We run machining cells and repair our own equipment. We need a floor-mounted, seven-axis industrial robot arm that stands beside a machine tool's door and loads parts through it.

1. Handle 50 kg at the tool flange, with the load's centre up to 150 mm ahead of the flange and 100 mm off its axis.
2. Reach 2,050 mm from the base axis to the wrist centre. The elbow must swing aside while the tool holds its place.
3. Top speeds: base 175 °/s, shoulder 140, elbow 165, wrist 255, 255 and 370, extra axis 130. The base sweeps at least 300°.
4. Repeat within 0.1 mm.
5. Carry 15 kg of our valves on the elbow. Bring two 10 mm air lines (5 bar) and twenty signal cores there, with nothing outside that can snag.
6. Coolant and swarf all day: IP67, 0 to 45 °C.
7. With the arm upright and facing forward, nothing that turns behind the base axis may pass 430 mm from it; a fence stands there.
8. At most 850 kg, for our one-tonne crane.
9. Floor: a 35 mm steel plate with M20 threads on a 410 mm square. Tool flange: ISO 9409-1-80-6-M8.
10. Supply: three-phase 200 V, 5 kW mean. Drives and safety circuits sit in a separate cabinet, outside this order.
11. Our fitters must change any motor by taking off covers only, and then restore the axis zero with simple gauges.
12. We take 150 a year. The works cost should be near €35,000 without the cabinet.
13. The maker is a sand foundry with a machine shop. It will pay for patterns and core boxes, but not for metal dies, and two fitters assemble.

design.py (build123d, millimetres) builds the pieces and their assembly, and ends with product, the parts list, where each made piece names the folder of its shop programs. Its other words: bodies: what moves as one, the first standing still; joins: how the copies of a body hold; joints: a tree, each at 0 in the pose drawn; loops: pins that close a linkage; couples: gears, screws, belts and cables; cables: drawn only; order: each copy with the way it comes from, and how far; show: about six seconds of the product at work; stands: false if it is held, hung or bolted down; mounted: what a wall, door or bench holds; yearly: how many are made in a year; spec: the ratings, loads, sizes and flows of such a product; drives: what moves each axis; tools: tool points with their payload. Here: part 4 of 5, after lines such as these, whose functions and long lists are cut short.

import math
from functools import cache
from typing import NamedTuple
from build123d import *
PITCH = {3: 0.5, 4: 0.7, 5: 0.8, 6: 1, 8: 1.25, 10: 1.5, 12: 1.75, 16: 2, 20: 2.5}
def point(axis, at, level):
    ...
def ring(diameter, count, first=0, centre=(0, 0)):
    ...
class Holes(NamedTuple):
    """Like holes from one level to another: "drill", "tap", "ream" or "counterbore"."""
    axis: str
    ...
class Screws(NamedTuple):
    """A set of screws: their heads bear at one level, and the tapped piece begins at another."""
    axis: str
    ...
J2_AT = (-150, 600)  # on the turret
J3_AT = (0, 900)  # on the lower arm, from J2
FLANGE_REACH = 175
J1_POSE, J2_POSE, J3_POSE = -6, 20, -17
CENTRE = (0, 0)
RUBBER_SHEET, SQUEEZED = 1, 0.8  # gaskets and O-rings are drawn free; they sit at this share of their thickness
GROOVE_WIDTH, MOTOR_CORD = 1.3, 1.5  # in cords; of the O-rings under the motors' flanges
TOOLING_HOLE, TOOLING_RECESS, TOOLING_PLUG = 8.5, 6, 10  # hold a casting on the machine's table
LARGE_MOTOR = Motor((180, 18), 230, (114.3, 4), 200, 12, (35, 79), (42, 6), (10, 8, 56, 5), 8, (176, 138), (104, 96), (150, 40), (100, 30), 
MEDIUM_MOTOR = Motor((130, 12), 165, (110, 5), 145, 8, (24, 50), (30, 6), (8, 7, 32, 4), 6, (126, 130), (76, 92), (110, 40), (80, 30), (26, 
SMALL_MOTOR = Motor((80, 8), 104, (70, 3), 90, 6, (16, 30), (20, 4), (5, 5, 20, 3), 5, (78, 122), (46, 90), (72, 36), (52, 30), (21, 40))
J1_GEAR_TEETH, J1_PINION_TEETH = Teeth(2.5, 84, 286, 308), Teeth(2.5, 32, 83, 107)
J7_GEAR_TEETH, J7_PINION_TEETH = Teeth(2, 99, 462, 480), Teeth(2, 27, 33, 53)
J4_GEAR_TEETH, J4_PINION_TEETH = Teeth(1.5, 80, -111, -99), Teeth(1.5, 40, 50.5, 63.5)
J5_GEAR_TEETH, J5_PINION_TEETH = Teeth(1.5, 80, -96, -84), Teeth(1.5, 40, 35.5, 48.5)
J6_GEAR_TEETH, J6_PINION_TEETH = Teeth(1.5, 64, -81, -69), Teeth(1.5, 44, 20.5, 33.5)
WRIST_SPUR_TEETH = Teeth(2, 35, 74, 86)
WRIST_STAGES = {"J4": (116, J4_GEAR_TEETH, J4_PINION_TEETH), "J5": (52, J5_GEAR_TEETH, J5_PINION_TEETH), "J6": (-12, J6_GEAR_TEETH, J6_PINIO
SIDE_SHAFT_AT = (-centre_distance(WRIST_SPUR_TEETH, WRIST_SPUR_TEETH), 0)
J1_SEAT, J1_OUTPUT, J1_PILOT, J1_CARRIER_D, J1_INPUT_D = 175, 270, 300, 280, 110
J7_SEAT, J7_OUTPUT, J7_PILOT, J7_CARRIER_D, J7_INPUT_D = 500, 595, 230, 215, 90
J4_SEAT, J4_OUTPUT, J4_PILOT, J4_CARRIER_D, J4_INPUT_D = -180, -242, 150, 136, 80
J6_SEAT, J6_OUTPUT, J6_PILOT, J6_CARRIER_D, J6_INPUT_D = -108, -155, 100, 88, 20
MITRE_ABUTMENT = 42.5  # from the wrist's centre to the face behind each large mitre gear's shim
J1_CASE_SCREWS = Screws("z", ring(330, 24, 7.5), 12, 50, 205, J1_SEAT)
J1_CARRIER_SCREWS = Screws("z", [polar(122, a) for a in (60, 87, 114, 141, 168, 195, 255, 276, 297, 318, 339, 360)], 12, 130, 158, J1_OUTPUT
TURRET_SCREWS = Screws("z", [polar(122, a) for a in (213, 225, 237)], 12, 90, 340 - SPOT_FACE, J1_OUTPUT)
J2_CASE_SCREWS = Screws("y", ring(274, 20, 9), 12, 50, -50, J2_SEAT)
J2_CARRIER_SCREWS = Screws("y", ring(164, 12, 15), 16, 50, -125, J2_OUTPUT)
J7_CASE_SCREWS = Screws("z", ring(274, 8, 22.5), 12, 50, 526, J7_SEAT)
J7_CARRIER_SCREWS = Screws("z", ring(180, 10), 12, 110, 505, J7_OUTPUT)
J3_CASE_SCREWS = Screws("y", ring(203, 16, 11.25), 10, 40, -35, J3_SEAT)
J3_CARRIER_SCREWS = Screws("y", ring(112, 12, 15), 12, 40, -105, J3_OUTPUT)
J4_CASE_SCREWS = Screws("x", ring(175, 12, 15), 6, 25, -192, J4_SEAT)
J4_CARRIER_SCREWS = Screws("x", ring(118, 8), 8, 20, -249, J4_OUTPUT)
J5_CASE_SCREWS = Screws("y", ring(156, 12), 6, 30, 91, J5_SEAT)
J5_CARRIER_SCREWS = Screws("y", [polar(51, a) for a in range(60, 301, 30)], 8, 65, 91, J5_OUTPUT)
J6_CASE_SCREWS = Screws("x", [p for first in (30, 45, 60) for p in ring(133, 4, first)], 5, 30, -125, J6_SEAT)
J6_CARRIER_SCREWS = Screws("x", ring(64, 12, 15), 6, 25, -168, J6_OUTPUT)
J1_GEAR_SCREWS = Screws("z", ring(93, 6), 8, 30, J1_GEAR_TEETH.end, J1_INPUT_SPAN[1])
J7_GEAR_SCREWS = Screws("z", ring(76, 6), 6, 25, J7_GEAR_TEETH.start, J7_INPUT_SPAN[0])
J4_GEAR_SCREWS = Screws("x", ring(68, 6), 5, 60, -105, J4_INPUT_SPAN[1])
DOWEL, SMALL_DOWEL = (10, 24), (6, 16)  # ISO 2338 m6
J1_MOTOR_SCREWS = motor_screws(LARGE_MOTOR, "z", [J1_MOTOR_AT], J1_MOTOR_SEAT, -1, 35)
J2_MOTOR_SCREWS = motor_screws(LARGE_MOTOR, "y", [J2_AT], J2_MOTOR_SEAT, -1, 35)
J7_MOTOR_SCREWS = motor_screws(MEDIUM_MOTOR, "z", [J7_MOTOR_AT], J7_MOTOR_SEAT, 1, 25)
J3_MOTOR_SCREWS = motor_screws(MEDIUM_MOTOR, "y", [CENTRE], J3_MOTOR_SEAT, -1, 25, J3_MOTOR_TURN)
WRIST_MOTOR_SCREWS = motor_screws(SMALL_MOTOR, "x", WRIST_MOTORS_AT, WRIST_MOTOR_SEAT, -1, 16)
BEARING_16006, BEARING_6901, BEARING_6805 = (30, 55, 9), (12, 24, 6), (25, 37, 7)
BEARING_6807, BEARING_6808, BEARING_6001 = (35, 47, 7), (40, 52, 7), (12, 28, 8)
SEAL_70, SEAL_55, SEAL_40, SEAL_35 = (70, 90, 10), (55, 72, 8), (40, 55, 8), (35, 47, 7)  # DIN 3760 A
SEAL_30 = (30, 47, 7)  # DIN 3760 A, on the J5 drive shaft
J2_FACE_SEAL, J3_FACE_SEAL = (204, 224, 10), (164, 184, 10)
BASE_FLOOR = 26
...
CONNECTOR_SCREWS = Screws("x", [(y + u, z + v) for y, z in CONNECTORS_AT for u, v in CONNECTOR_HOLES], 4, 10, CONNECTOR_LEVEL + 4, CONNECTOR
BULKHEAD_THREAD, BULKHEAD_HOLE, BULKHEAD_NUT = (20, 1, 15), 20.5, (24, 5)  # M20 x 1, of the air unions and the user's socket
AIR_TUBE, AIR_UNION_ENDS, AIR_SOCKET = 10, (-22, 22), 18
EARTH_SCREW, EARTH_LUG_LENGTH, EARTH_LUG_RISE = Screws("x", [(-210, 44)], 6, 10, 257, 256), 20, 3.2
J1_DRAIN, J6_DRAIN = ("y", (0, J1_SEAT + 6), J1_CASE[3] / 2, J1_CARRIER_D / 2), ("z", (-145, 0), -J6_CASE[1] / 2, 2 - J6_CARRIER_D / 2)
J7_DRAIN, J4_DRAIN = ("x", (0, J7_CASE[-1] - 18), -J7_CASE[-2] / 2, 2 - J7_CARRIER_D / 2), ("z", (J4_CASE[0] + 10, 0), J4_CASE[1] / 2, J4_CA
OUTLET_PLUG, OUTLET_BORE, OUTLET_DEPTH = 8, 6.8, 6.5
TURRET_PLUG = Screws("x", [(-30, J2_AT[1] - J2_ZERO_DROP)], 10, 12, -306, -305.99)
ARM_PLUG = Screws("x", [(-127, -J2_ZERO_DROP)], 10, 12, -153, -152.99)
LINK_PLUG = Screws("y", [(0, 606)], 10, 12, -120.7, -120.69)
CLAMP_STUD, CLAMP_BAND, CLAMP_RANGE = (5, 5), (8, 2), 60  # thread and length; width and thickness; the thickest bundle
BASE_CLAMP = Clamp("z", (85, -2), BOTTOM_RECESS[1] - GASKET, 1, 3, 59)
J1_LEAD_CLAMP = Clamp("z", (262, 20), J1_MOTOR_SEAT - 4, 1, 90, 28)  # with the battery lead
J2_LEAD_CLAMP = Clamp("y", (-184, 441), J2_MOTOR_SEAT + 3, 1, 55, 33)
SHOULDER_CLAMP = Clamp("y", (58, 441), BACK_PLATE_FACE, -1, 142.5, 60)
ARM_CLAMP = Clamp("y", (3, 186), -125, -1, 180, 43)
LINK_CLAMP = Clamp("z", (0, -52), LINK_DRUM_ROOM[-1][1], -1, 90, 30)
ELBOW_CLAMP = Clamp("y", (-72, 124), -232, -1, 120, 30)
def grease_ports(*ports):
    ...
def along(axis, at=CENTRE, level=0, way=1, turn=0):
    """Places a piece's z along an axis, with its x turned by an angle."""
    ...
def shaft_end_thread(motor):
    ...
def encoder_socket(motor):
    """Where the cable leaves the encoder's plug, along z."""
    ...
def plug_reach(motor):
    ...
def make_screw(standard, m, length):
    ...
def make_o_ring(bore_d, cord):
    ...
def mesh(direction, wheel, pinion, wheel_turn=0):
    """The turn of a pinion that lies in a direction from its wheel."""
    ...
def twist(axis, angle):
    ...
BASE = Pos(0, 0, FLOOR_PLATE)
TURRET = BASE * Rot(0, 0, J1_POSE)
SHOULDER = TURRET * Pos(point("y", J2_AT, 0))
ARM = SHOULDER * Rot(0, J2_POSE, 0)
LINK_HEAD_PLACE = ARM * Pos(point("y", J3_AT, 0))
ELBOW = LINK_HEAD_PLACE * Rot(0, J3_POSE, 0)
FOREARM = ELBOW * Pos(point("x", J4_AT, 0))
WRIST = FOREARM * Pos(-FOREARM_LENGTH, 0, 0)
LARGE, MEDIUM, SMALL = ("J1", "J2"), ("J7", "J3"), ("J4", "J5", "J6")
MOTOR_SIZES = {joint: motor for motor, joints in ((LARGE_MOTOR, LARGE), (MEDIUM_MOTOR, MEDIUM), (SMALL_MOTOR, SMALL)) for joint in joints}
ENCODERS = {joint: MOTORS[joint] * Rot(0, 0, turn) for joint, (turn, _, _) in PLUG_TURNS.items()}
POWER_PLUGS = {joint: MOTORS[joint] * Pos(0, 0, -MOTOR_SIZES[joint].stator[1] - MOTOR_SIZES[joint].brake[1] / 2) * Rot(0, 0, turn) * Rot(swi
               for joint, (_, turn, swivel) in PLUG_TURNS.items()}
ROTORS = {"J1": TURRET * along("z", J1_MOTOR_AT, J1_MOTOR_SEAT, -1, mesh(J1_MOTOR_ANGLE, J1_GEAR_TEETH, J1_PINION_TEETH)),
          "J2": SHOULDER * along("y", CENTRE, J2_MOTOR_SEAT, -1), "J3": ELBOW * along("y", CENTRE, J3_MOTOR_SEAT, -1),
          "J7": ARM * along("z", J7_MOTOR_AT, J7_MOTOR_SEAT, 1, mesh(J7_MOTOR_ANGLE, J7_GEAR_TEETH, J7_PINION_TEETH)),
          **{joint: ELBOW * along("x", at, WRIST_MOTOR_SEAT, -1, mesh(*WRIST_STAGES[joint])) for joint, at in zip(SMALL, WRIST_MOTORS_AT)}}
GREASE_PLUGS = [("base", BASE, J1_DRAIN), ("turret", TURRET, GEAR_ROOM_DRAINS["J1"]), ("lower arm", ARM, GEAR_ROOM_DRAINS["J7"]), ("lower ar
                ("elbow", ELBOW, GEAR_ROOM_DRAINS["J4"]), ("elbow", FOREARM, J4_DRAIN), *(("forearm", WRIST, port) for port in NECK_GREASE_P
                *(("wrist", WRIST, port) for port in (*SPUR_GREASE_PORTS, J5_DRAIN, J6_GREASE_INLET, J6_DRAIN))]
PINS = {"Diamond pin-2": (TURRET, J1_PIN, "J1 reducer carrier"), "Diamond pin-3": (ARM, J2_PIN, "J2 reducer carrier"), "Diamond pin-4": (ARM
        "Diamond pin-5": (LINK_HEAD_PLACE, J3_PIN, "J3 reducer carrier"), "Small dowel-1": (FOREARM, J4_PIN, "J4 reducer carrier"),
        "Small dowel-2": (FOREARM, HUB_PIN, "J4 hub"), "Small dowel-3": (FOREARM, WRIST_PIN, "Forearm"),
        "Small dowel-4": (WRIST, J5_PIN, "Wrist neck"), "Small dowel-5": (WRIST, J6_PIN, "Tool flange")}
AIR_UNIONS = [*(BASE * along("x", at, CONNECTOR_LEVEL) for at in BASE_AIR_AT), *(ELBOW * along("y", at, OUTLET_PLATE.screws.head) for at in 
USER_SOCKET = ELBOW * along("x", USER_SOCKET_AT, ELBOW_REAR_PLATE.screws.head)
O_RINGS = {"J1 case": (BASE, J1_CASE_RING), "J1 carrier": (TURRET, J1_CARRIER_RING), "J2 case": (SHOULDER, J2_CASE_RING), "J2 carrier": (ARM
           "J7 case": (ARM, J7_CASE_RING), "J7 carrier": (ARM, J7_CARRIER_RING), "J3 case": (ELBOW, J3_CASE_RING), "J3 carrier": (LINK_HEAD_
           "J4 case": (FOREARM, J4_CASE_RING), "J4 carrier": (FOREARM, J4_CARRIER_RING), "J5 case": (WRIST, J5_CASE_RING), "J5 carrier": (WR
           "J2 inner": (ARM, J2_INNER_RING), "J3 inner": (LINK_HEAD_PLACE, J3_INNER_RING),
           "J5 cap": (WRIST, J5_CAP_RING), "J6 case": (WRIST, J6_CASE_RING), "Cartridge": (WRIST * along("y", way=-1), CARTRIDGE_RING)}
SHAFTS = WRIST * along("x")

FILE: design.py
LARGE_MITRE_TURN, SMALL_MITRE_TURN = 180 / LARGE_MITRE[1], 180 / SMALL_MITRE[1]
SIDE_SHAFT_TURN = mesh(180, WRIST_SPUR_TEETH, WRIST_SPUR_TEETH, SMALL_MITRE_TURN)
WRIST_SHAFTS = [WRIST * along("y", CENTRE, 0, -1, SMALL_MITRE_TURN), WRIST * along("y", SIDE_SHAFT_AT, 0, -1, SIDE_SHAFT_TURN)]
J5_INPUT = WRIST * twist("y", LARGE_MITRE_TURN)
J6_INPUT = WRIST * Pos(SIDE_SHAFT_AT[0], 0, 0) * twist("x", SIDE_SHAFT_TURN + SMALL_MITRE_TURN)
LARGE_MITRES = [SHAFTS, J5_INPUT * along("y")]
SMALL_MITRES = [SHAFTS, *WRIST_SHAFTS, J6_INPUT * along("x", way=-1)]
END_WASHER_LEVELS = {"J1": J1_PINION.inside[2], "J7": J7_PINION_TEETH.end, "J4": J4_PINION_TEETH.end, "J5": J5_PINION_TEETH.end, "J6": J6_PINION_TEETH.end}
BEARINGS = {BEARING_16006: [SHAFTS * Pos(0, 0, MITRE_ABUTMENT)], BEARING_6901: [SHAFTS * Pos(0, 0, J5_SHAFT.inside[0])],
            BEARING_6805: [FOREARM * along("x", level=level) for level in (J6_GEAR.outside[-3], J6_GEAR.outside[0])],
            BEARING_6807: [WRIST * along("y", level=NECK_BEARING_LEVEL)], BEARING_6808: [FOREARM * along("x", level=J5_GEAR.outside[2])],
            BEARING_6001: [place * Pos(0, 0, level) for place in WRIST_SHAFTS for level in CARTRIDGE_BEARINGS]}


def pinion_screw(joint, motor, length):
    return ROTORS[joint], Screws("z", [CENTRE], motor.end_thread, length, END_WASHER_LEVELS[joint] + END_WASHERS[motor][2], motor.shaft[1])


SCREW_SETS = {
    "Anchor bolt": (BASE, ANCHOR_BOLTS), "Earth screw": (BASE, EARTH_SCREW), "Stop block screw": (BASE, STOP_BLOCK_SCREWS),
    "Bracket blanking screw": (TURRET, BRACKET_SCREWS), "J3 rear pad screw": (ARM, J3_REAR_STOP_SCREWS), "Test port screw": (TURRET, J1_COVER_PLUG),
    "Bottom plate screw": (BASE, BOTTOM_SCREWS), "Connector plate screw": (BASE, CONNECTOR_PLATE.screws),
    "Connector screw": (BASE, CONNECTOR_SCREWS), "J1 left pad screw": (BASE, J1_STOP_SCREWS[0]), "J1 right pad screw": (BASE, J1_STOP_SCREWS[1]),
    "J1 case screw": (BASE, J1_CASE_SCREWS), "J1 carrier screw": (TURRET, J1_CARRIER_SCREWS), "Turret screw": (TURRET, TURRET_SCREWS),
    "J1 gear screw, thread lock": (TURRET, J1_GEAR_SCREWS), "J1 tube screw, thread lock": (TURRET, J1_TUBE_SCREWS), "J1 motor screw": (TURRET, J1_MOTOR_SCREWS),
    "J1 cover screw": (TURRET, J1_COVER_SCREWS), "J2 case screw": (SHOULDER, J2_CASE_SCREWS), "J2 motor screw": (TURRET, J2_MOTOR_SCREWS),
    "J2 cover screw": (TURRET, J2_COVER_SCREWS), "Back plate screw, thread lock": (TURRET, BACK_PLATE_SCREWS), "Shoulder cover screw": (TURRET, CABLE_COVER_SCREWS),
    "Battery plate screw": (TURRET, BATTERY_PLATE.screws), "Board screw": (TURRET, BOARD_SCREWS), "Turret blanking screw": (TURRET, TURRET_PLUG),
    "J2 carrier screw": (ARM, J2_CARRIER_SCREWS), "Side plate screw": (ARM, ARM_SIDE_PLATE.screws), "Front plate screw": (ARM, ARM_FRONT_PLATE.screws),
    "J2 rear pad screw": (TURRET, J2_REAR_STOP_SCREWS), "J2 front pad screw": (ARM, J2_STOP_SCREWS), "Arm blanking screw": (ARM, ARM_PLUG),
    "J7 housing screw": (ARM, J7_HOUSING_SCREWS), "J7 flange screw": (ARM, J7_FLANGE_SCREWS), "J7 case screw": (ARM, J7_CASE_SCREWS),
    "J7 motor screw": (ARM, J7_MOTOR_SCREWS), "J7 gear screw, thread lock": (ARM, J7_GEAR_SCREWS), "J7 carrier screw": (ARM, J7_CARRIER_SCREWS),
    "J7 tube screw, thread lock": (ARM, J7_TUBE_SCREWS), "Link plate screw": (ARM, LINK_PLATE.screws), "Link blanking screw": (ARM, LINK_PLUG),
    "J3 carrier screw": (LINK_HEAD_PLACE, J3_CARRIER_SCREWS), "J3 case screw": (ELBOW, J3_CASE_SCREWS), "J3 motor screw": (ELBOW, J3_MOTOR_SCREWS),
    "J3 cover screw": (ELBOW, J3_COVER_SCREWS), "J3 pad screw": (ELBOW, J3_STOP_SCREWS), "Wrist motor screw": (ELBOW, WRIST_MOTOR_SCREWS),
    "Rear plate screw": (ELBOW, ELBOW_REAR_PLATE.screws), "Outlet plate screw": (ELBOW, OUTLET_PLATE.screws), "Duct screw": (ELBOW, ELBOW_DUCT_SCREWS),
    "Inner duct screw": (ELBOW, INNER_DUCT_SCREWS), "Elbow test port screw": (ELBOW, J3_COVER_PLUG), "Elbow blanking screw": (ELBOW, ELBOW_PLUG),
    "Sleeve screw, thread lock": (SHAFTS, SLEEVE_SCREWS._replace(axis="z")),
    "Duct lid screw": (ELBOW, DUCT_LID_SCREWS), "J4 case screw": (FOREARM, J4_CASE_SCREWS), "J4 gear screw, thread lock": (FOREARM, J4_GEAR_SCREWS),
    "J4 carrier screw": (FOREARM, J4_CARRIER_SCREWS), "Forearm screw": (FOREARM, FOREARM_SCREWS), "Wrist screw": (FOREARM, WRIST_SCREWS),
    "J5 carrier screw, thread lock": (WRIST, J5_CARRIER_SCREWS), "J5 case screw": (WRIST, J5_CASE_SCREWS), "Cartridge screw, thread lock": (WRIST, CARTRIDGE_SCREWS),
    "Wrist cover screw": (WRIST, WRIST_COVER_SCREWS), "J6 case screw": (WRIST, J6_CASE_SCREWS), "Tool flange screw": (WRIST, J6_CARRIER_SCREWS),
    "J1 pinion screw, thread lock": pinion_screw("J1", LARGE_MOTOR, 30), "J7 pinion screw, thread lock": pinion_screw("J7", MEDIUM_MOTOR, 20),
    "J4 pinion screw, thread lock": pinion_screw("J4", SMALL_MOTOR, 45), "J5 pinion screw, thread lock": pinion_screw("J5", SMALL_MOTOR, 30),
    "J6 pinion screw, thread lock": pinion_screw("J6", SMALL_MOTOR, 16),
}


def screws(name):
    link, s = SCREW_SETS[name]
    return [link * along(s.axis, at, s.head, -s.way) * make_screw(s.standard, s.m, s.length) for at in s.places]


def seated(link, o_ring):
    level = o_ring.level - o_ring.way * SQUEEZED * o_ring.cord / 2
    return link * along(o_ring.axis, level=level) * make_o_ring(o_ring.bore, o_ring.cord)


def pin_places(size):
    """Each clocking pin's pressed end, with x pointing away from its joint's pilot."""
    return [link * along(pin.axis, pin.at, pin.pressed().end, pin.way, math.degrees(math.atan2(*pin.at[::-1]))) for link, pin, _ in PINS.values() if pin.size == size]


def port_place(axis, at, mouth, end):
    return along(axis, at, mouth, math.copysign(1, mouth - end))


# ================================================================ harness
# The drives, the brake relays and the stop circuit are in the controller's cabinet. Rails, as they come in at the base:
#   Connector-1 and -2 (80 A contacts): 200 V three-phase for J1 and J2 (28 A, 80 A peak), 24 V for their brakes (1.4 A); 6 mm2 in cables of 16, M40 plugs
#   Arm power connector (40 A contacts): 200 V for J7 and J3 (11 A, 33 A peak), 24 V, 0.9 A for their brakes; 1.5 mm2 in cables of 11, M23 plugs;
#     and on two 10 A contacts a phase for J4, J5 and J6 (6 A, 18 A peak), 24 V, 0.4 A for their brakes; 1 mm2 in cables of 9, M17 plugs
#   Signal connector: 5 V, 0.15 A and a serial pair for each encoder; cables of 5, M12 plugs. The battery board's 3.6 V, 1 mA joins them there.
#     The user's twenty cores (24 V, 0.5 A; a cable of 8) go on to the socket on the elbow, and so do two air lines of 10 (5 bar).
# Each power cable holds three phases, earth and the brake's pair; the base has an earth lead of its own, the other links are earthed through their motors.
# Fuses and overload protection are in the cabinet, which allows the peak currents for 3 s.
FRAMES = {"base": BASE, "turret": TURRET, "lower arm": ARM, "upper link": ARM, "elbow": ELBOW}
LEAD_BEND = 3.2  # radius, in diameters
TRUNK = [("base", 120, 0, 69), ("base", -4.5, -6, 69), ("turret", -3.8, -6.4, 422), ("turret", 124, -190, 422), ("turret", 98, -298, 410), ("turret", J2_AT[0], -298, J2_AT[1]),
         ("lower arm", 0, -168, 0), ("lower arm", 62, -168, 60), ("lower arm", 62, -168, 186), ("lower arm", -112, -168, 186), ("lower arm", -112, 40, 350),
         ("lower arm", 0, 0, 312), ("upper link", 0, 0, 686), ("upper link", 0, -150, 686), ("upper link", 0, -138, J3_AT[1]), ("elbow", 0, -274, 0),
         ("elbow", -103, -256, 178), ("elbow", -115, -250, 250), ("elbow", -115, -136, 248), ("elbow", -115, -85, 300), ("elbow", -110, -40, 301), ("elbow", -95, 0, 301)]
# Each cable: diameter, place in the bundle (y, z as it starts), how many of the trunk's corners it follows, and its own corners from there on
LEADS = {"J1 power": (16, (0, 21), 2, [(16.9, -3.2, 404), (74, -147, 379), (163, -130, 375), (262, -28, 416), (262, 142, 416)]),
         "J1 encoder": (5, (-10.5, 17.5), 2, [(15, -14.1, 355), (96, -153, 359), (123, -150, 387), (270, -41, 423), (270, 40, 423), (229, 95, 534)]),
         "battery": (5, (-15.5, 15.5), 2, [(13.8, -19.4, 354), (61, -148, 366), (153, -148, 422), (254, -6, 423), (254, 62, 423), (239, 32, 457), (188, -53, 503)]),
         "J2 power": (16, (19.5, -7.5), 2, [(-14.2, 11.7, 386), (-107, 143, 402), (-173, 189, 368), (-222, 76, 387)]),
         "J2 encoder": (5, (23, 4), 2, [(-3.4, 16.9, 375), (-121, 191, 415), (-206, 142, 454), (-205, 87, 411), (-170, 87, 461), (-182, 174, 499)]),
         "J7 power": (11, (15.5, 8.5), 9, [(-15, -176.8, 170.7), (-35, -188, 176)]),
         "J7 encoder": (5, (10, 15.5), 9, [(-7, -168.5, 167.6), (-20, -173, 164), (-30, -196, 166)]),
         "J3 power": (11, (-10, 9), 21, [(-74, 0, 317), (-26, 7, 283), (87, 8, 239), (88, 10, 123)]),
         "J3 encoder": (5, (-2, 10.5), 21, [(-84, -27, 314), (-57, 99, 262), (-15, 145, 79)]),
         "J4 power": (9, (-7, -6.5), 21, [(-108, -11, 287), (77, -4, 263), (120, 23, 183), (20, 17, 178)]),
         "J4 encoder": (5, (5.5, -12), 21, [(-124, -12, 273), (-83, -2, 282)]),
         "J5 power": (9, (5.5, 9.5), 21, [(-83, 7, 309), (22, 92, 266)]),
         "J5 encoder": (5, (8.5, -7.5), 21, [(-96, -24, 280), (-30, 0, 298), (101, 112, 247)]),
         "J6 power": (9, (-2, -14.5), 21, [(-128, 5, 277), (-72, 4, 277), (-9, 8, 263), (13, 7, 213)]),
         "J6 encoder": (5, (-9, 0.5), 21, [(-93, 3, 307), (-19, 81, 275), (41, 120, 225)]),
         "user signals": (8, (2, -6.5), 21, [(-95, -3, 268), (-19, 70, 272), (31, 125, 216), (106, 122, 117)]),
         "air 1": (10, (-1.5, 2.5), 21, [(-99, -11, 298), (-91, 9, 294), (-71, 55, 293), (-18, 131, 241)]),
         "air 2": (10, (8.5, 0), 21, [(-76, -5, 293), (-32, 85, 268), (16, 117, 216)])}
# Where each cable leaves its connector, and its corners from there to the trunk
BASE_ENDS = {"J1 power": [(-8, 25), (151, 5, 113)], "J1 encoder": [(13, 34)], "battery": [(1, 37)],
             "J2 power": [(8, -23)], "J2 encoder": [(13, 17), (153, 4, 77)], "J7 power": [(10, 23), (139, 8, 84)],
             "J7 encoder": [(13, 2), (236, -73, 87)], "J3 power": [(-5, 22), (203, -64, 94)], "J3 encoder": [(13, 9), (144, -15, 81)],
             "J4 power": [(-8, -33)], "J4 encoder": [(13, -37), (185, -28, 41)], "J5 power": [(0, -15)],
             "J5 encoder": [(13, -18), (191, -9, 58)], "J6 power": [(11, -35), (166, -27, 49)], "J6 encoder": [(8, 13)],
             "user signals": [(12, -11), (211, -40, 63), (161, -15, 55)], "air 1": [CENTRE, (248, -145, 64), (154, -21, 70)], "air 2": [CENTRE, (240, -127, 85), (170, -16, 65)]}


def on_link(body, *spot):
    return body, (FRAMES[body] * Pos(*spot)).position


def lane(place):
    """The trunk's corners for a cable that keeps its place in the bundle."""
    trunk = [on_link(*corner) for corner in TRUNK]
    ways = [(b[1] - a[1]).normalized() for a, b in zip(trunk, trunk[1:])]
    offset, corners = Vector(0, *place), []
    for (body, spot), before, after in zip(trunk, ways[:1] + ways, ways + ways[-1:]):
        offset -= before * (offset.dot(before + after) / before.dot(before + after))
        corners.append((body, spot + offset))
    return corners


def bundle(body, clamp):
    """The outer cables in a clamp, as circles in its own y and z, anticlockwise."""
    inward, circles = (FRAMES[body] * along(*clamp[:5])).inverse(), []
    for name, (d, *_) in LEADS.items():
        spots = [(inward * Pos(spot)).position for _, spot, _ in route(name)]
        passes = [a + (b - a) * (a.X / (a.X - b.X)) for a, b in zip(spots, spots[1:]) if a.X * b.X < 0]
        circles += [(spot.Y, spot.Z, d / 2) for spot in passes if math.hypot(spot.Y, spot.Z - clamp.reach) < CLAMP_RANGE / 2]
    return list(dict.fromkeys(max(circles, key=lambda c: c[0] * u + c[1] * v + c[2]) for u, v in ring(2, 72)))


def plugs(name):
    """A cable's two ends, each a place whose z points into the cable, and the body of the far one."""
    unit, _, kind = name.partition(" ")
    if unit == "air":
        near, far = (union * along("z", level=AIR_UNION_ENDS[0] + AIR_SOCKET, way=-1) for union in AIR_UNIONS[int(kind) - 1::2])
        return near, far, "elbow"
    (y, z), (u, v) = CONNECTORS_AT[3 if kind != "power" else LARGE.index(unit) if unit in LARGE else 2], BASE_ENDS[name][0]
    near = BASE * along("x", (y + u, z + v), CONNECTOR_LEVEL - CONNECTOR_DEPTH, -1)
    if unit == "battery":
        return near, TURRET * along("y", BOARD_AT, BOARD_LEVEL, turn=180) * Pos(*BOARD_SOCKET, BOARD_SIZE[2]), "turret"
    if unit == "user":
        return near, USER_SOCKET * along("z", level=-BULKHEAD_THREAD[2], way=-1), "elbow"
    motor = MOTOR_SIZES[unit]
    far = ENCODERS[unit] * encoder_socket(motor) if kind == "encoder" else POWER_PLUGS[unit] * Pos(plug_reach(motor), 0, motor.plug[1])
    return near, far, "turret" if unit in LARGE else "lower arm" if unit == "J7" else "elbow"


def trunk_bend(corner):
    """The bundle bends as its thickest cable allows."""
    return LEAD_BEND * max(d for d, _, shared, _ in LEADS.values() if shared > corner)


@cache
def route(name):
    """A cable's corners (body, spot, radius) from plug to plug."""
    d, place, shared, own = LEADS[name]
    near, far, body = plugs(name)
    bend = LEAD_BEND * d
    straight = Pos(0, 0, bend + 1 + AIR_SOCKET * name.startswith("air"))
    return [("base", near.position, 0), ("base", (near * straight).position, bend), *((*on_link("base", *spot), bend) for spot in BASE_ENDS[name][1:]),
            *((*corner, trunk_bend(k)) for k, corner in enumerate(lane(place)[:shared])), *((*on_link(body, *spot), bend) for spot in own),
            (body, (far * (Pos(0, 0, 60) if name == "battery" else straight)).position, bend), (body, far.position, 0)]


def cable(name):
    return laid(route(name), LEADS[name][0], "blue plastic" if name.startswith("air") else "black rubber" if name.endswith("power") else "grey rubber")


def earth_lead():
    """6 mm2, from the earth contact of Connector-1 to the lug in the base."""
    (y, z), d = CONNECTORS_AT[0], 5
    lug_y, lug_z = EARTH_SCREW.places[0]
    lug_x = EARTH_SCREW.face + EARTH_LUG_RISE
    spots = [(CONNECTOR_LEVEL - CONNECTOR_DEPTH, y, z - 38), (282, y, z - 38), (270, -50, BASE_FLOOR + d), (lug_x, -165, lug_z), (lug_x, lug_y + EARTH_LUG_LENGTH, lug_z)]
    return laid([(*on_link("base", *spot), LEAD_BEND * d) for spot in spots], d, "green plastic")


def laid(corners, d, finish):
    """A cable through corners (body, spot, radius) from the connector plate."""
    through = [(*corners[0][:2], Vector(-1, 0, 0))]
    for (_, last, _), (link, spot, radius), (_, following, _) in zip(corners, corners[1:], corners[2:]):
        before, after = (spot - last).normalized(), (following - spot).normalized()
        leg = radius * math.tan(math.radians(before.get_angle(after)) / 2)
        through += [(link, spot - before * leg, before), (link, spot + after * leg, after)]
    through.append((*corners[-1][:2], after))
    return {"d": d, "finish": finish, "through": [[link, [round(v, 2) for v in spot], [round(v, 4) for v in way]] for link, spot, way in through]}


# ================================================================ product
def xyz(link, spot=(0, 0, 0)):
    return list((link * Pos(*spot)).position)


def toward(link, way):
    """A link's direction "+x", "-z" and so on, in the product's frame."""
    tip = point(way[1], CENTRE, int(way[0] + "1"))
    return list((link * Pos(tip)).position - link.position)


def copies(*names):
    """Whole sets of screws, named copies and groups; a plain name stands for its first copy."""
    found = []
    for name in names:
        count = len(SCREW_SETS[name][1].places) if name in SCREW_SETS else 1
        found += [name] if "-" in name or "@" in name else [f"{name}-{k + 1}" for k in range(count)]
    return found


def threads(*sets):
    return [{"male": False, "d": h.d, "pitch": PITCH[h.d], "from": point(h.axis, at, h.start), "to": point(h.axis, at, h.end)} for h in sets for at in h.places]


def bulkhead_thread(end, male=True):
    return [{"male": male, "d": BULKHEAD_THREAD[0], "pitch": BULKHEAD_THREAD[1], "from": [0, 0, 0], "to": [0, 0, end]}]


def made(material, finish, *names):
    return {name: {"folder": name.lower().replace(" ", "_"), "material": material, "finish": finish} for name in names}


def bought(name, material, finish, grams, **more):
    return {"bought": name, "material": material, "finish": finish, "grams": grams, **more}


def o_ring_piece(bore_d, cord):
    return bought(f"O-ring {math.floor(bore_d)} x {cord:g}, nbr 70", "rubber", "black rubber", round(0.003 * bore_d * cord ** 2, 1))

def reducer_pieces(joint, name, kg, finish, carrier_threads=(), input_threads=(), drain=None):
    return {f"{joint} reducer case": bought(name, "alloy steel", finish, 310 * kg, threads=threads(*grease_ports(drain)[1:]) if drain else []),
            f"{joint} reducer carrier": bought(name, "alloy steel", "blackened steel", 665 * kg, threads=threads(*(s.tapped() for s in carrier_threads))),
            f"{joint} reducer input": bought(name, "alloy steel", "bright steel", 25 * kg, threads=threads(*(s.tapped() for s in input_threads)))}


def motor_pieces(size, motor, name, kg):
    return {f"{size} motor stator": bought(name, "steel", "black paint", 560 * kg),
            f"{size} motor rotor": bought(name, "steel", "bright steel", 270 * kg, threads=threads(shaft_end_thread(motor))),
            f"{size} motor brake": bought(name, "steel", "dark grey paint", 140 * kg),
            f"{size} motor plug": bought(name, "zinc", "nickel", 10 * kg),
            f"{size} motor encoder": bought(name, "aluminium", "#a02018 paint", 20 * kg),
            f"{size} motor O-ring": o_ring_piece(motor.pilot[0], MOTOR_CORD)}


MOTOR_OF = {joint: (size, k + 1) for size, joints in (("Large", LARGE), ("Medium", MEDIUM), ("Small", SMALL)) for k, joint in enumerate(joints)}


def of_motor(joint, *parts):
    return ["{1} {0}-{2}".format(part, *MOTOR_OF[joint]) for part in parts]


def motor_case(*joints):
    return [name for joint in joints for name in of_motor(joint, "motor stator", "motor brake", "motor encoder", "motor plug")]


def motor_rings(*joints):
    return [name for joint in joints for name in of_motor(joint, "motor O-ring")]


def motor_turning(joint):
    driven = [f"{joint} pinion", f"{joint} pinion screw, thread lock", *of_motor(joint, "end washer")] if joint in END_WASHER_LEVELS else [f"{joint} reducer input"]
    return copies(*of_motor(joint, "motor rotor", "key"), *driven)


def grease_plugs(body):
    return [f"Grease plug-{k + 1}" for k, (on, _, _) in enumerate(GREASE_PLUGS) if on == body]


def inner(size, k=1):
    return f"Bearing {size} inner ring-{k}"


def outer(size, k=1):
    return f"Bearing {size} outer ring-{k}"


def wrist_shaft(k):
    return [f"Wrist shaft-{k}", f"Shim-{k}", f"Mitre shim-{k}", f"Circlip-{k}", f"Key 4x14-{k}", f"Small mitre gear-{k + 1}", f"Key 3x8-{k + 1}",
            inner(6001, 2 * k - 1), inner(6001, 2 * k)]


def hinge(name, on, moves, link, axis, travel=None, pose=0):
    joint = {"name": name, "type": "hinge", "on": on, "moves": moves, "at": xyz(link), "axis": toward(link, axis)}
    return {**joint, "range": [end - pose for end in travel]} if travel else joint


def couple(follows, drive, ratio, *between, **more):
    return {"follows": follows, "drive": drive, "ratio": ratio, "between": copies(*between), **more}


def reduction(follows, joint):
    return couple(follows, joint, RATIOS[joint], f"{joint} reducer input", f"{joint} reducer {'case' if joint == 'J5' else 'carrier'}", unit=True)


def keyed(gear_body, shaft_body, place, shaft_d, level):
    """A gear that slides on its shaft and drives it by a key or spline."""
    return {"between": [gear_body, shaft_body], "at": xyz(place, (shaft_d / 2, 0, level)), "axis": toward(place, "+z")}


def drive(joint, rated, peak, speed, **more):
    return {"joint": joint, "by": of_motor(joint, "motor stator", "motor rotor"), "rated": rated, "peak": peak, "speed": speed, "brake": True, **more}


def first(*names):
    return {"put": copies(*names)}


def put(link, way, travel, *names):
    return {"put": copies(*names), "from": toward(link, way), "travel": travel}


def screw_in(*names):
    sets = [(name, *SCREW_SETS[name.split("-")[0]]) for name in names]
    return [put(link, "+-"[s.way > 0] + s.axis, s.length + 2, name) for name, link, s in sets]


def close_up(seal, cover, screw_name, travel=40):
    link, s = SCREW_SETS[screw_name]
    return [*(put(link, "+-"[s.way > 0] + s.axis, travel, name) for name in (seal, cover)), *screw_in(screw_name)]


def bearing(link, way, travel, size, k=1):
    return put(link, way, travel, inner(size, k), outer(size, k))


def group(name, *steps):
    return {"group": name, "steps": list(steps)}


def pin_in(host):
    return [put(link, "-+"[pin.way > 0] + pin.axis, 20, name) for name, (link, pin, piece) in PINS.items() if piece == host]


def reducer(joint, *steps):
    """A reducer with its dowel and its O-rings, which are stretched over the pilots or laid in the carrier's face."""
    rings = [put(link, "-+"[o_ring.way > 0] + o_ring.axis, 30, f"{name} O-ring-1") if o_ring.way else {"put": [f"{name} O-ring-1"], "in_place": "opened"}
             for name, (link, o_ring) in O_RINGS.items() if name.startswith(joint)]
    return group(f"{joint} reducer", first(*(f"{joint} reducer {part}" for part in ("case", "carrier", "input"))), *rings, *pin_in(f"{joint} reducer carrier"), *steps)


def motor_group(joint):
    steps = [first(*motor_case(joint), *of_motor(joint, "motor rotor")), put(ROTORS[joint], "+z", 90, *of_motor(joint, "motor O-ring")),
             put(ROTORS[joint], "+x", 15, *of_motor(joint, "key"))]
    if joint in END_WASHER_LEVELS:
        steps += [put(ROTORS[joint], "+z", 90, f"{joint} pinion"), put(ROTORS[joint], "+z", 40, *of_motor(joint, "end washer")), *screw_in(f"{joint} pinion screw, thread lock")]
    return group(f"{joint} motor", *steps)


def cartridge_group(k):
    place = WRIST_SHAFTS[k - 1]
    return group(f"cartridge {k}", first(f"Wrist shaft-{k}"), bearing(place, "+z", 80, 6001, 2 * k - 1), put(place, "+z", 80, f"Bearing cartridge-{k}"),
                 bearing(place, "+z", 40, 6001, 2 * k), put(place, "+z", 30, f"Shim-{k}"), put(place, "-z", 20, f"Mitre shim-{k}"),
                 put(place, "+x", 10, f"Key 3x8-{k + 1}", f"Key 4x14-{k}"),
                 put(place, "-z", 20, f"Small mitre gear-{k + 1}"), *[{"put": ["Cartridge O-ring-1"], "in_place": "opened"}] * (k == 1))


PAINT = "#e4e0cf paint"
PAINTED_SCREWS = ("J1 cover screw", "J2 cover screw", "J3 cover screw", "Shoulder cover screw", "Duct screw", "J7 housing screw", "J7 flange screw", "J7 case screw",
                  "J4 case screw", "J5 case screw", "J6 case screw", "Forearm screw", "Wrist screw", "Turret screw")
RATIOS = {"J1": 46, "J2": 185, "J7": 48, "J3": 161, "J4": 45, "J5": 45, "J6": 55}  # of the reducers alone

product = {
    "name": "Seven-axis industrial robot arm, 50 kg",
    "yearly": 150,
    "pieces": {
        **made("cast iron", PAINT, "Base"),
        **made("ductile iron", PAINT, "Turret", "Lower arm", "J7 housing", "Upper link", "Wrist neck"),
        **made("aluminium A356", PAINT, "Elbow housing", "Forearm", "Wrist yoke", "Elbow duct", "Shoulder cover", "J1 motor cover", "J2 motor cover", "J3 motor cover"),
        **made("mild steel S235", PAINT, "Bottom plate", "Battery plate", "Shoulder back plate", "Arm side plate", "Arm front plate", "Link plate", "Outlet plate"),
        **made("mild steel S235", "black paint", "Connector plate"),
        **made("aluminium 5052-H32", PAINT, "Elbow rear plate", "Duct lid", "Wrist cover"),
        **made("rubber NBR", "black rubber", "Bottom gasket", "Connector gasket", "Battery gasket", "Shoulder gasket", "Arm side gasket", "Arm front gasket", "Link gasket",
               "Elbow rear gasket", "Outlet gasket", "Duct gasket", "Duct lid gasket", "Wrist gasket", "J1 cover gasket", "J2 cover gasket", "J3 cover gasket"),
        **made("case-hardening steel 16MnCr5", "bright steel", "J1 centre gear", "J7 centre gear", "J4 gear", "J5 gear", "J6 gear", "Wrist spur gear",
               "J1 pinion", "J7 pinion", "J4 pinion", "J5 pinion", "J6 pinion"),
        **made("alloy steel 42CrMo4", "bright steel", "J5 drive shaft", "J6 drive shaft", "Wrist shaft"),
        **made("alloy steel 42CrMo4", "blackened steel", "Tool flange"),
        **made("steel C45", "bright steel", "J1 guide tube", "J7 guide tube", "Bearing sleeve"),
        **made("steel C45", "nickel", "Bearing cartridge"),
        **made("structural steel S355", PAINT, "J1 stop block"),
        **made("stainless steel 304", "stainless steel", "J2 seal track"),
        **made("steel C45", PAINT, "J4 hub"),
        **made("aluminium 6061-T6", PAINT, "J5 cap"),
        **made("acetal (POM)", "white plastic", "J1 tube liner"),
        **made("FR4", "green plastic", "Battery board"),
        # The tilting moments are those for daily starts and stops, to which the controller's ramps keep; an emergency stop may take twice as much.
        **reducer_pieces("J1", "hollow cycloidal reducer with main bearings, 46 to 1, 2450 N m, tilting moment 8820 N m", 57, PAINT, (TURRET_SCREWS, J1_TUBE_SCREWS), (J1_GEAR_SCREWS,), J1_DRAIN),
        **reducer_pieces("J2", "cycloidal reducer with main bearings, 185 to 1, 3720 N m, tilting moment 7050 N m", 42, "blackened steel", (J2_CARRIER_SCREWS,)),
        **reducer_pieces("J7", "hollow cycloidal reducer with main bearings, 48 to 1, 1470 N m, tilting moment 4000 N m", 30, PAINT, (J7_TUBE_SCREWS,), (J7_GEAR_SCREWS,), J7_DRAIN),
        **reducer_pieces("J3", "cycloidal reducer with main bearings, 161 to 1, 1230 N m, tilting moment 3430 N m", 15, "blackened steel", (J3_CARRIER_SCREWS,)),
        **reducer_pieces("J4", "hollow cycloidal reducer with main bearings, 45 to 1, 270 N m, tilting moment 1500 N m", 9, PAINT, (J4_CARRIER_SCREWS,), (J4_GEAR_SCREWS,), J4_DRAIN),
        **reducer_pieces("J5", "cycloidal reducer with main bearings, 45 to 1, 410 N m, tilting moment 1660 N m", 6.3, PAINT),
        **reducer_pieces("J6", "cycloidal reducer with main bearings, 55 to 1, 245 N m, tilting moment 780 N m", 4, PAINT, (J6_CARRIER_SCREWS,), drain=J6_DRAIN),
        **motor_pieces("Large", LARGE_MOTOR, "AC servo motor 200 V 5.5 kW, 26 N m at 2000 rpm, 4500 at most, with absolute encoder and 24 V brake 35 N m", 26),
        **motor_pieces("Medium", MEDIUM_MOTOR, "AC servo motor 200 V 2 kW, 9.6 N m at 2000 rpm, 4500 at most, with absolute encoder and 24 V brake 14 N m", 12),
        **motor_pieces("Small", SMALL_MOTOR, "AC servo motor 200 V 1 kW, 3.2 N m at 3000 rpm, 5000 at most, with absolute encoder and 24 V brake 4 N m", 4.4),
        **{name: {"bought": f"{s.standard} M{s.m}x{s.length}", "finish": PAINT if name in PAINTED_SCREWS or s.standard == "ISO7380" else "blackened steel"}
           for name, (_, s) in SCREW_SETS.items()},
        **{f"Bearing {size} {part} ring": bought(f"deep groove ball bearing {size} 2RS" + " C3" * (size == 6901), "bearing steel", "bright steel", grams / 2)
           for size, grams in ((16006, 85), (6901, 11), (6805, 22), (6807, 28), (6808, 32), (6001, 21)) for part in ("inner", "outer")},
        **{name: bought("feather key with round ends {} x {} x {}".format(*key), "steel C45", "bright steel", round(key[0] * key[1] * key[2] * 0.0075, 1))
           for name, key in (("Large key", LARGE_MOTOR.key), ("Medium key", MEDIUM_MOTOR.key), ("Small key", SMALL_MOTOR.key),
                             ("Key 4x14", SPUR_KEY), ("Key 4x10", KEY_4), ("Key 3x8", KEY_3))},
        **{f"{size} end washer": bought("shaft end washer {} x {} x {}".format(*END_WASHERS[motor]), "steel C45", "blackened steel", grams)
           for size, motor, grams in (("Large", LARGE_MOTOR, 48), ("Medium", MEDIUM_MOTOR, 12), ("Small", SMALL_MOTOR, 6))},
        **{f"Shaft seal {seal[0]:.0f}": bought("lip oil seal {} x {} x {}, {}".format(*seal, rubber), "rubber", "black rubber", grams)
           for seal, rubber, grams in ((SEAL_70, "nbr", 48), (SEAL_55, "fkm", 28), (SEAL_40, "fkm", 18), (SEAL_35, "nbr", 11), (SEAL_30, "nbr", 12))},
        **{f"{name} O-ring": o_ring_piece(o_ring.bore, o_ring.cord) for name, (_, o_ring) in O_RINGS.items()},
        "J2 face seal": bought("axial face seal {} x {} x {}, nbr".format(*J2_FACE_SEAL), "rubber", "black rubber", 60),
        "J3 face seal": bought("axial face seal {} x {} x {}, nbr".format(*J3_FACE_SEAL), "rubber", "black rubber", 48),
        "Large mitre gear": bought("bevel gear module 2, 24 teeth, 1 to 1, case hardened and lapped, bore 28 with keyway", "case-hardening steel 16MnCr5", "bright steel", 140),
        "Small mitre gear": bought("bevel gear module 1.5, 20 teeth, 1 to 1, case hardened and lapped, bore 10 with keyway", "case-hardening steel 16MnCr5", "bright steel", 32),
        "Shim": bought("shim ring 12 x 15.5 x 1", "spring steel", "bright steel", 0.6),
        "Mitre shim": bought("shim ring 10 x 16 x 0.5", "spring steel", "bright steel", 0.5),
        "Large mitre shim": bought("shim ring 28 x 35 x 0.5", "spring steel", "bright steel", 1.3),
        "Steady bush": bought("oil-filled sintered bronze bush {} x {} x {}".format(*STEADY_BUSH), "sintered bronze", "bronze", 11),
        "Circlip": bought("snap ring for a shaft of 12, groove 11.5 x 1.1", "spring steel", "blackened spring steel", 0.5, flexible=True),
        "Stop buffer": bought("urethane buffer block 70 x 40 x 20 on a steel core, two counterbored holes", "polyurethane", "#b8903a plastic", 130),
        **{name: bought(f"rectangular heavy-duty connector, size 16B, keyed, bulkhead housing with flange gasket, {insert}", "aluminium", "light grey paint", 250)
           for name, insert in (("Connector", "690 V 80 A, 4 power and 2 control contacts and earth"),
                                ("Arm power connector", "690 V 40 A, 6 power and 36 small contacts and earth"), ("Signal connector", "72 signal contacts"))},
        "Air fitting": bought("push-in bulkhead union M20 x 1 for 10 mm tube at both ends, sealed under its hexagon", "brass", "nickel", 55, threads=bulkhead_thread(-BULKHEAD_THREAD[2])),
        "User socket": bought("round signal socket, 20 poles, keyed, sealed, panel thread M20 x 1, with screw cap", "brass", "nickel", 60, threads=bulkhead_thread(-BULKHEAD_THREAD[2])),
        "Grease nipple": bought("straight lubricating nipple M6", "zinc steel", "zinc steel", 3.1,
                                threads=[{"male": True, "d": 6, "pitch": 1, "from": [0, 0, -5.5], "to": [0, 0, 0]}]),
        "Anchor washer": {"bought": "ISO7089 M20", "finish": "blackened steel"},
        "Dowel": {"bought": "ISO2338 {}x{}".format(*DOWEL)},
        "Small dowel": {"bought": "ISO2338 {}x{}".format(*SMALL_DOWEL)},
        "Diamond pin": bought("diamond locating pin {} x {}, hardened and ground".format(*DOWEL), "tool steel", "bright steel", 12),
        **{f"{name} cable clamp": bought(f"lined band cable clamp on an M5 stud, {clamp.reach} to its middle", "zinc steel", "zinc steel", round(0.7 * clamp.reach) + 5,
                                         threads=[{"male": True, "d": CLAMP_STUD[0], "pitch": PITCH[CLAMP_STUD[0]], "from": [0, 0, -CLAMP_STUD[1]], "to": [0, 0, 0]}])
           for name, clamp in (("Base", BASE_CLAMP), ("J1 motor", J1_LEAD_CLAMP), ("J2 motor", J2_LEAD_CLAMP), ("Shoulder", SHOULDER_CLAMP),
                               ("Arm", ARM_CLAMP), ("Link", LINK_CLAMP), ("Elbow", ELBOW_CLAMP))},
        "Standoff": bought("blind self-clinching standoff M3, 10 long, knurled foot", "zinc steel", "zinc steel", 0.8,
                           threads=threads(Holes("z", [CENTRE], BOARD_SCREWS.m, STANDOFF, STANDOFF - STANDOFF_THREAD))),
        "Grease plug": {"bought": "ISO4026 M6x6", "finish": PAINT},
        "Outlet plug": {"bought": f"ISO4026 M{OUTLET_PLUG}x{OUTLET_PLUG}", "finish": "blackened steel"},
        "Tooling plug": {"bought": f"ISO4026 M{TOOLING_PLUG}x{TOOLING_PLUG}", "finish": "blackened steel"},
        "Thrust ring": bought("spacer ring {} x {} x {}, hardened".format(*THRUST_RING), "spring steel", "bright steel", 0.4),
        "Earth lug": bought("crimp ring terminal M6 for 6 mm2, toothed", "copper", "nickel", 3),
        "Bulkhead nut": bought("bulkhead nut M20 x 1", "brass", "nickel", 8, threads=bulkhead_thread(BULKHEAD_NUT[1], male=False)),
    },
    "bodies": {
        "base": ["Base-1"],
        "turret": copies("Turret", "J1 reducer carrier", "J1 carrier screw", "Turret screw", "J1 guide tube", "J1 tube screw, thread lock", "Shaft seal 70", "Shaft seal 55-1",
                         "J1 tube liner", "J1 motor cable clamp", "J2 motor cable clamp",
                         *motor_case("J1", "J2"), "J1 motor screw", "J2 motor screw", "J2 reducer case", "J2 case screw", "Turret blanking screw",
                         *motor_rings("J1", "J2"), "J1 carrier O-ring-1", "J2 case O-ring-1", *grease_plugs("turret"), "Diamond pin-2", "J2 seal track", "Bracket blanking screw",
                         "J1 cover gasket", "J1 motor cover", "J1 cover screw", "Test port screw", "J2 cover gasket", "J2 motor cover", "J2 cover screw", "Stop buffer-3", "J2 rear pad screw",
                         "Shoulder back plate", "Back plate screw, thread lock", "Shoulder cable clamp", "Shoulder gasket", "Shoulder cover", "Shoulder cover screw", "Grease nipple-1", "Grease nipple-2",
                         "Battery gasket", "Battery plate", "Battery plate screw", "Battery board", "Board screw", *(f"Standoff-{k}" for k in (1, 2, 3, 4))),
        "lower arm": copies("Lower arm", "J2 reducer carrier", "J2 carrier screw", "J2 face seal", "Stop buffer-4", "J2 front pad screw",
                            "Arm side gasket", "Arm side plate", "Side plate screw", "Arm front gasket", "Arm front plate", "Front plate screw", "Arm blanking screw",
                            "J7 housing", "J7 housing screw", "J7 flange screw", "Dowel-1", "Diamond pin-1", "Shaft seal 55-2", "J7 reducer case", "J7 case screw",
                            *motor_case("J7"), "J7 motor screw", "Grease nipple-3", "Arm cable clamp",
                            *motor_rings("J7"), "J2 carrier O-ring-1", "J7 case O-ring-1", *grease_plugs("lower arm"), "Diamond pin-3",
                            "J2 inner O-ring-1", "Outlet plug-1", "Tooling plug-1", "Tooling plug-2"),
        "upper link": copies("Upper link", "J7 reducer carrier", "J7 carrier screw", "J7 guide tube", "J7 tube screw, thread lock", "Link gasket", "Link plate", "Link plate screw",
                             "Link blanking screw", "J3 reducer carrier", "J3 carrier screw", "J3 face seal", "Link cable clamp",
                             "J7 carrier O-ring-1", "J3 carrier O-ring-1", "Diamond pin-4", "Diamond pin-5", "Stop buffer-6", "J3 rear pad screw",
                             "J3 inner O-ring-1", "Outlet plug-2", "Tooling plug-3", "Tooling plug-4"),
        "elbow": copies("Elbow housing", "J3 reducer case", "J3 case screw", "Shaft seal 40", *motor_case("J3", "J4", "J5", "J6"), "J3 motor screw", "Wrist motor screw",
                        "J3 cover gasket", "J3 motor cover", "J3 cover screw", "Elbow rear gasket", "Elbow rear plate", "Rear plate screw",
                        "Outlet gasket", "Outlet plate", "Outlet plate screw", "Air fitting-3", "Air fitting-4", "Duct gasket", "Elbow duct", "Duct screw",
                        "Duct lid gasket", "Duct lid", "Duct lid screw", "Stop buffer-5", "J3 pad screw", "J4 reducer case", "J4 case screw",
                        "Grease nipple-4", "Grease nipple-5", "Elbow cable clamp", outer(6805),
                        *motor_rings("J3", *SMALL), "J3 case O-ring-1", "J4 case O-ring-1", *grease_plugs("elbow"), "Bulkhead nut-3", "Bulkhead nut-4",
                        "User socket", "Bulkhead nut-5", "Inner duct screw", "Elbow test port screw", "Elbow blanking screw"),
        "forearm": copies("Forearm", "J4 reducer carrier", "J4 hub", "J4 carrier screw", "Forearm screw", "Wrist neck", "Wrist screw", "Bearing sleeve", "Sleeve screw, thread lock",
                          "J5 reducer carrier", "J5 carrier screw, thread lock", outer(16006), outer(6807),
                          "Shaft seal 30", "J4 carrier O-ring-1", "J5 carrier O-ring-1", *grease_plugs("forearm"), "Shaft seal 35", *(f"Small dowel-{k}" for k in (1, 2, 3, 4))),
        "wrist": copies("Wrist yoke", "J5 reducer case", "J5 cap", "J5 case screw", "Bearing cartridge-1", "Bearing cartridge-2", "Cartridge screw, thread lock", "Wrist gasket",
                        "Wrist cover", "Wrist cover screw", "J6 reducer case", "J6 case screw", inner(6807), *(outer(6001, k) for k in (1, 2, 3, 4)),
                        "J5 case O-ring-1", "J5 cap O-ring-1", "J6 case O-ring-1", "Cartridge O-ring-1", *grease_plugs("wrist")),
        "flange": copies("Tool flange", "J6 reducer carrier", "Tool flange screw", "Small dowel-5"),
        **{f"{joint} rotor": motor_turning(joint) for joint in MOTOR_OF},
        "J1 input": copies("J1 reducer input", "J1 centre gear", "J1 gear screw, thread lock"),
        "J7 input": copies("J7 reducer input", "J7 centre gear", "J7 gear screw, thread lock"),
        "J4 input": copies("J4 reducer input", "J4 gear", "J4 gear screw, thread lock", outer(6808)),
        "J5 input": copies("J5 reducer input", "Large mitre gear-2", "Large mitre shim-2", "Key 4x10-2"),
        "J6 input": copies("J6 reducer input", "Small mitre gear-4", "Key 3x8-4"),
        "J5 gear": copies("J5 gear", inner(6808), outer(6805, 2)),
        "J6 gear": copies("J6 gear", inner(6805), inner(6805, 2)),
        "J5 shaft": copies("J5 drive shaft", "Steady bush", "Large mitre gear-1", "Large mitre shim-1", "Key 4x10-1", inner(16006), outer(6901)),
        "J6 shaft": copies("J6 drive shaft", "Small mitre gear-1", "Key 3x8-1", "Thrust ring", inner(6901)),
        "cross shaft": wrist_shaft(1),
        "cross gear": ["Wrist spur gear-1"],
        "side shaft": [*wrist_shaft(2), "Wrist spur gear-2"],
    },
    # Cap screws are class 12.9. The faces Turret to Shoulder back plate, Lower arm to J7 housing, both ends of the Forearm and the guide tubes' flanges
    # get liquid gasket, as do the output faces of the J1, J7 and J5 carriers, in a closed bead round each screw hole;
    # the threads that pass through an outer wall get sealant; neither is drawn
    "joins": [["J2 seal track-1", "Shoulder back plate-1", "glue"], ["Steady bush-1", "J5 drive shaft-1", "glue"], [outer(6901), "J5 drive shaft-1", "glue"],
              [outer(6805), "Elbow housing-1", "glue"], [outer(6805, 2), "J5 gear-1", "glue"], [outer(6808), "J4 gear-1", "glue"],  # anaerobic retaining compound, medium strength
              *([outer(6001, k), f"Bearing cartridge-{(k + 1) // 2}", "glue"] for k in (1, 2, 3, 4)),
              ["Small mitre gear-4", "J6 reducer input-1", "glue"],  # its key takes the torque, and the teeth's thrust seats it on the shoulder
              ["J1 tube liner-1", "J1 guide tube-1", "snap"]] + [[*copies(a, b), "press"] for a, b in (
        *((name, host) for name, (_, _, host) in PINS.items()), ("Shaft seal 35", "Wrist neck"),
        ("Shaft seal 70", "Turret"), ("Shaft seal 55-1", "Turret"), ("Shaft seal 55-2", "J7 housing"), ("Shaft seal 40", "Elbow housing"),
        ("Shaft seal 30", "J4 hub"), ("J2 face seal", "Lower arm"), ("J3 face seal", "Upper link"), ("Dowel-1", "Lower arm"), ("Diamond pin-1", "Lower arm"),
        *((f"Standoff-{k}", "Battery plate") for k in (1, 2, 3, 4)),
        (inner(6805), "J6 gear"), (inner(6805, 2), "J6 gear"), (inner(6808), "J5 gear"),
        (inner(16006), "J5 drive shaft"), (inner(6901), "J6 drive shaft"), (outer(6807), "Wrist neck"),
        *((inner(6001, k), f"Wrist shaft-{(k + 1) // 2}") for k in (1, 2, 3, 4)),
        ("Large mitre gear-1", "J5 drive shaft"), ("Large mitre gear-2", "J5 reducer input"), ("Small mitre gear-1", "J6 drive shaft"),
        ("Small mitre gear-2", "Wrist shaft-1"), ("Small mitre gear-3", "Wrist shaft-2"))],
    "joints": [
        hinge("J1", "base", "turret", BASE * Pos(0, 0, J1_OUTPUT), "+z", (-165, 165), J1_POSE),
        hinge("J2", "turret", "lower arm", ARM, "+y", (-120, 55), J2_POSE),
        hinge("J7", "lower arm", "upper link", ARM * Pos(0, 0, J7_OUTPUT), "+z", (-190, 190)),
        hinge("J3", "upper link", "elbow", ELBOW, "+y", (-70, 85), J3_POSE),
        hinge("J4", "elbow", "forearm", FOREARM * Pos(J4_OUTPUT, 0, 0), "+x", (-360, 360)),
        hinge("J5", "forearm", "wrist", WRIST, "+y", (-125, 125)),
        hinge("J6", "wrist", "flange", WRIST * Pos(J6_OUTPUT, 0, 0), "+x", (-450, 450)),
        *(hinge(name, on, name, place, axis) for name, on, place, axis in (
            ("J1 input", "turret", TURRET * Pos(0, 0, J1_OUTPUT), "+z"), ("J1 rotor", "turret", ROTORS["J1"], "-z"), ("J2 rotor", "turret", ROTORS["J2"], "-z"),
            ("J7 input", "lower arm", ARM * Pos(0, 0, J7_SEAT), "+z"), ("J7 rotor", "lower arm", ROTORS["J7"], "+z"), ("J3 rotor", "elbow", ROTORS["J3"], "-z"),
            ("J4 input", "elbow", FOREARM * Pos(J4_SEAT, 0, 0), "+x"), *((f"{joint} rotor", "elbow", ROTORS[joint], "-z") for joint in SMALL),
            ("J5 input", "forearm", WRIST, "+y"), ("J5 shaft", "forearm", WRIST, "+x"), ("J6 input", "wrist", J6_INPUT, "+x"),
            ("side shaft", "wrist", WRIST_SHAFTS[1], "-z"), ("cross gear", "wrist", WRIST, "+y"), ("cross shaft", "forearm", WRIST, "+y"),
            ("J6 shaft", "forearm", WRIST, "+x"), ("J5 gear", "elbow", FOREARM * Pos(J5_GEAR_TEETH.start, 0, 0), "+x"),
            ("J6 gear", "elbow", FOREARM * Pos(J6_GEAR_TEETH.start, 0, 0), "+x"))),
    ],
    "loops": [keyed("cross gear", "cross shaft", WRIST_SHAFTS[0], *WRIST_SHAFT_KEYS[1][::2]),
              *(keyed(f"{joint} gear", f"{joint} shaft", SHAFTS, s.module * s.count, (s.start + s.end) / 2) for joint, s in (("J5", J5_SPLINE), ("J6", J6_SPLINE)))],
    "couples": [  # from the motors to the joints
        couple("J1 rotor", "J1 input", -J1_GEAR_TEETH.count / J1_PINION_TEETH.count, "J1 pinion", "J1 centre gear"),
        couple("J7 rotor", "J7 input", -J7_GEAR_TEETH.count / J7_PINION_TEETH.count, "J7 pinion", "J7 centre gear"),
        *(couple(f"{joint} rotor", driver, -wheel.count / pinion.count, f"{joint} pinion", f"{joint} gear")
          for (joint, (_, wheel, pinion)), driver in zip(WRIST_STAGES.items(), ("J4 input", "J5 gear", "J6 gear"))),
        couple("J5 shaft", "J5 input", -1, "Large mitre gear-1", "Large mitre gear-2"),
        couple("J6 shaft", "cross shaft", 1, "Small mitre gear-1", "Small mitre gear-2"),
        couple("cross gear", "side shaft", -1, "Wrist spur gear-1", "Wrist spur gear-2"),
        couple("side shaft", "J6 input", -1, "Small mitre gear-3", "Small mitre gear-4"),
        *(reduction(f"{joint} rotor", joint) for joint in ("J2", "J3")),
        *(reduction(f"{joint} input", joint) for joint in ("J1", "J7", "J4", "J5", "J6")),
    ],
    # The J6 motor turns with J5 as well as with J4
    "drives": [drive("J1", 2450, 6100, 175), drive("J2", 3720, 9300, 140), drive("J7", 1350, 3600, 130), drive("J3", 1230, 3060, 165),
               drive("J4", 230, 660, 255), drive("J5", 220, 640, 255, **{"with": "J4"}), drive("J6", 145, 420, 370, **{"with": "J4"})],
    "tools": [{"on": "Tool flange-1", "at": xyz(WRIST, (-FLANGE_REACH, 0, 0)), "payload_kg": 50}],
    "cables": [*(cable(name) for name in LEADS), earth_lead()],
    "order": [
        *(motor_group(joint) for joint in MOTOR_OF),
        # foot
        reducer("J1", put(BASE, "-z", 220, "J1 guide tube"), put(BASE, "+z", 70, "J1 centre gear"), *screw_in("J1 tube screw, thread lock", "J1 gear screw, thread lock"),
                put(BASE, "-z", 220, "J1 tube liner")),
        group("turret", first("Turret"), put(BASE, "-z", 100, "Shaft seal 70"), put(TURRET, "+y", 170, "Shaft seal 55-1"),
              put(TURRET, "+z", 250, "J1 motor cable clamp"), put(TURRET, "+y", 150, "J2 motor cable clamp")),
        group("bottom", first("Bottom plate"), put(BASE, "+z", 10, "Base cable clamp")),
        group("foot", first("Base"), put(BASE, "+z", 140, "@J1 reducer"), *screw_in("J1 case screw"),
              put(BASE, "+z", 30, "J1 stop block"), *screw_in("Stop block screw"), put(BASE, "+y", 20, "Stop buffer-1"),
              put(BASE, "-y", 20, "Stop buffer-2"), *screw_in("J1 left pad screw", "J1 right pad screw"), put(BASE, "+z", 110, "@turret"),
              *screw_in("Turret screw", "J1 carrier screw"), *close_up("Bottom gasket", "@bottom", "Bottom plate screw", 110)),
        first("@foot"), put(BASE, "+z", 20, *(f"Anchor washer-{k}" for k in (1, 2, 3, 4))), *screw_in(*copies("Anchor bolt")),
        put(BASE, "+z", 15, "Grease nipple-1"), put(TURRET, "-x", 15, "Grease nipple-2"), put(BASE, "+z", 20, "Stop buffer-3"), *screw_in("J2 rear pad screw"),
        # shoulder
        put(BASE, "+z", 350, "@J1 motor"), *screw_in("J1 motor screw"), reducer("J2"), put(TURRET, "-y", 260, "@J2 reducer"), *screw_in("J2 case screw"),
        put(TURRET, "+y", 230, "@J2 motor"), *screw_in("J2 motor screw"),
        group("lower arm", first("Lower arm"), put(ARM, "-x", 20, "Stop buffer-4"), *screw_in("J2 front pad screw", "Arm blanking screw"), put(ARM, "+z", 20, "Dowel-1", "Diamond pin-1"),
              put(ARM, "-y", 130, "Tooling plug-1", "Tooling plug-2"), put(ARM, "-y", 20, "J2 face seal")),
        put(ARM, "-y", 180, "@lower arm"), *screw_in("J2 carrier screw", "Turret blanking screw"),
        {"put": copies("Arm cable clamp"), "path": [[travel * v for v in toward(ARM, way)] for way, travel in (("-y", 10), ("+z", 25), ("-y", 120))]},
        # roll joint
        group("upper link", first("Upper link"), put(ARM, "-z", 10, "Link cable clamp"), put(ARM, "+x", 20, "Stop buffer-6"), *screw_in("J3 rear pad screw"),
              put(ARM, "-y", 130, "Tooling plug-3", "Tooling plug-4")),
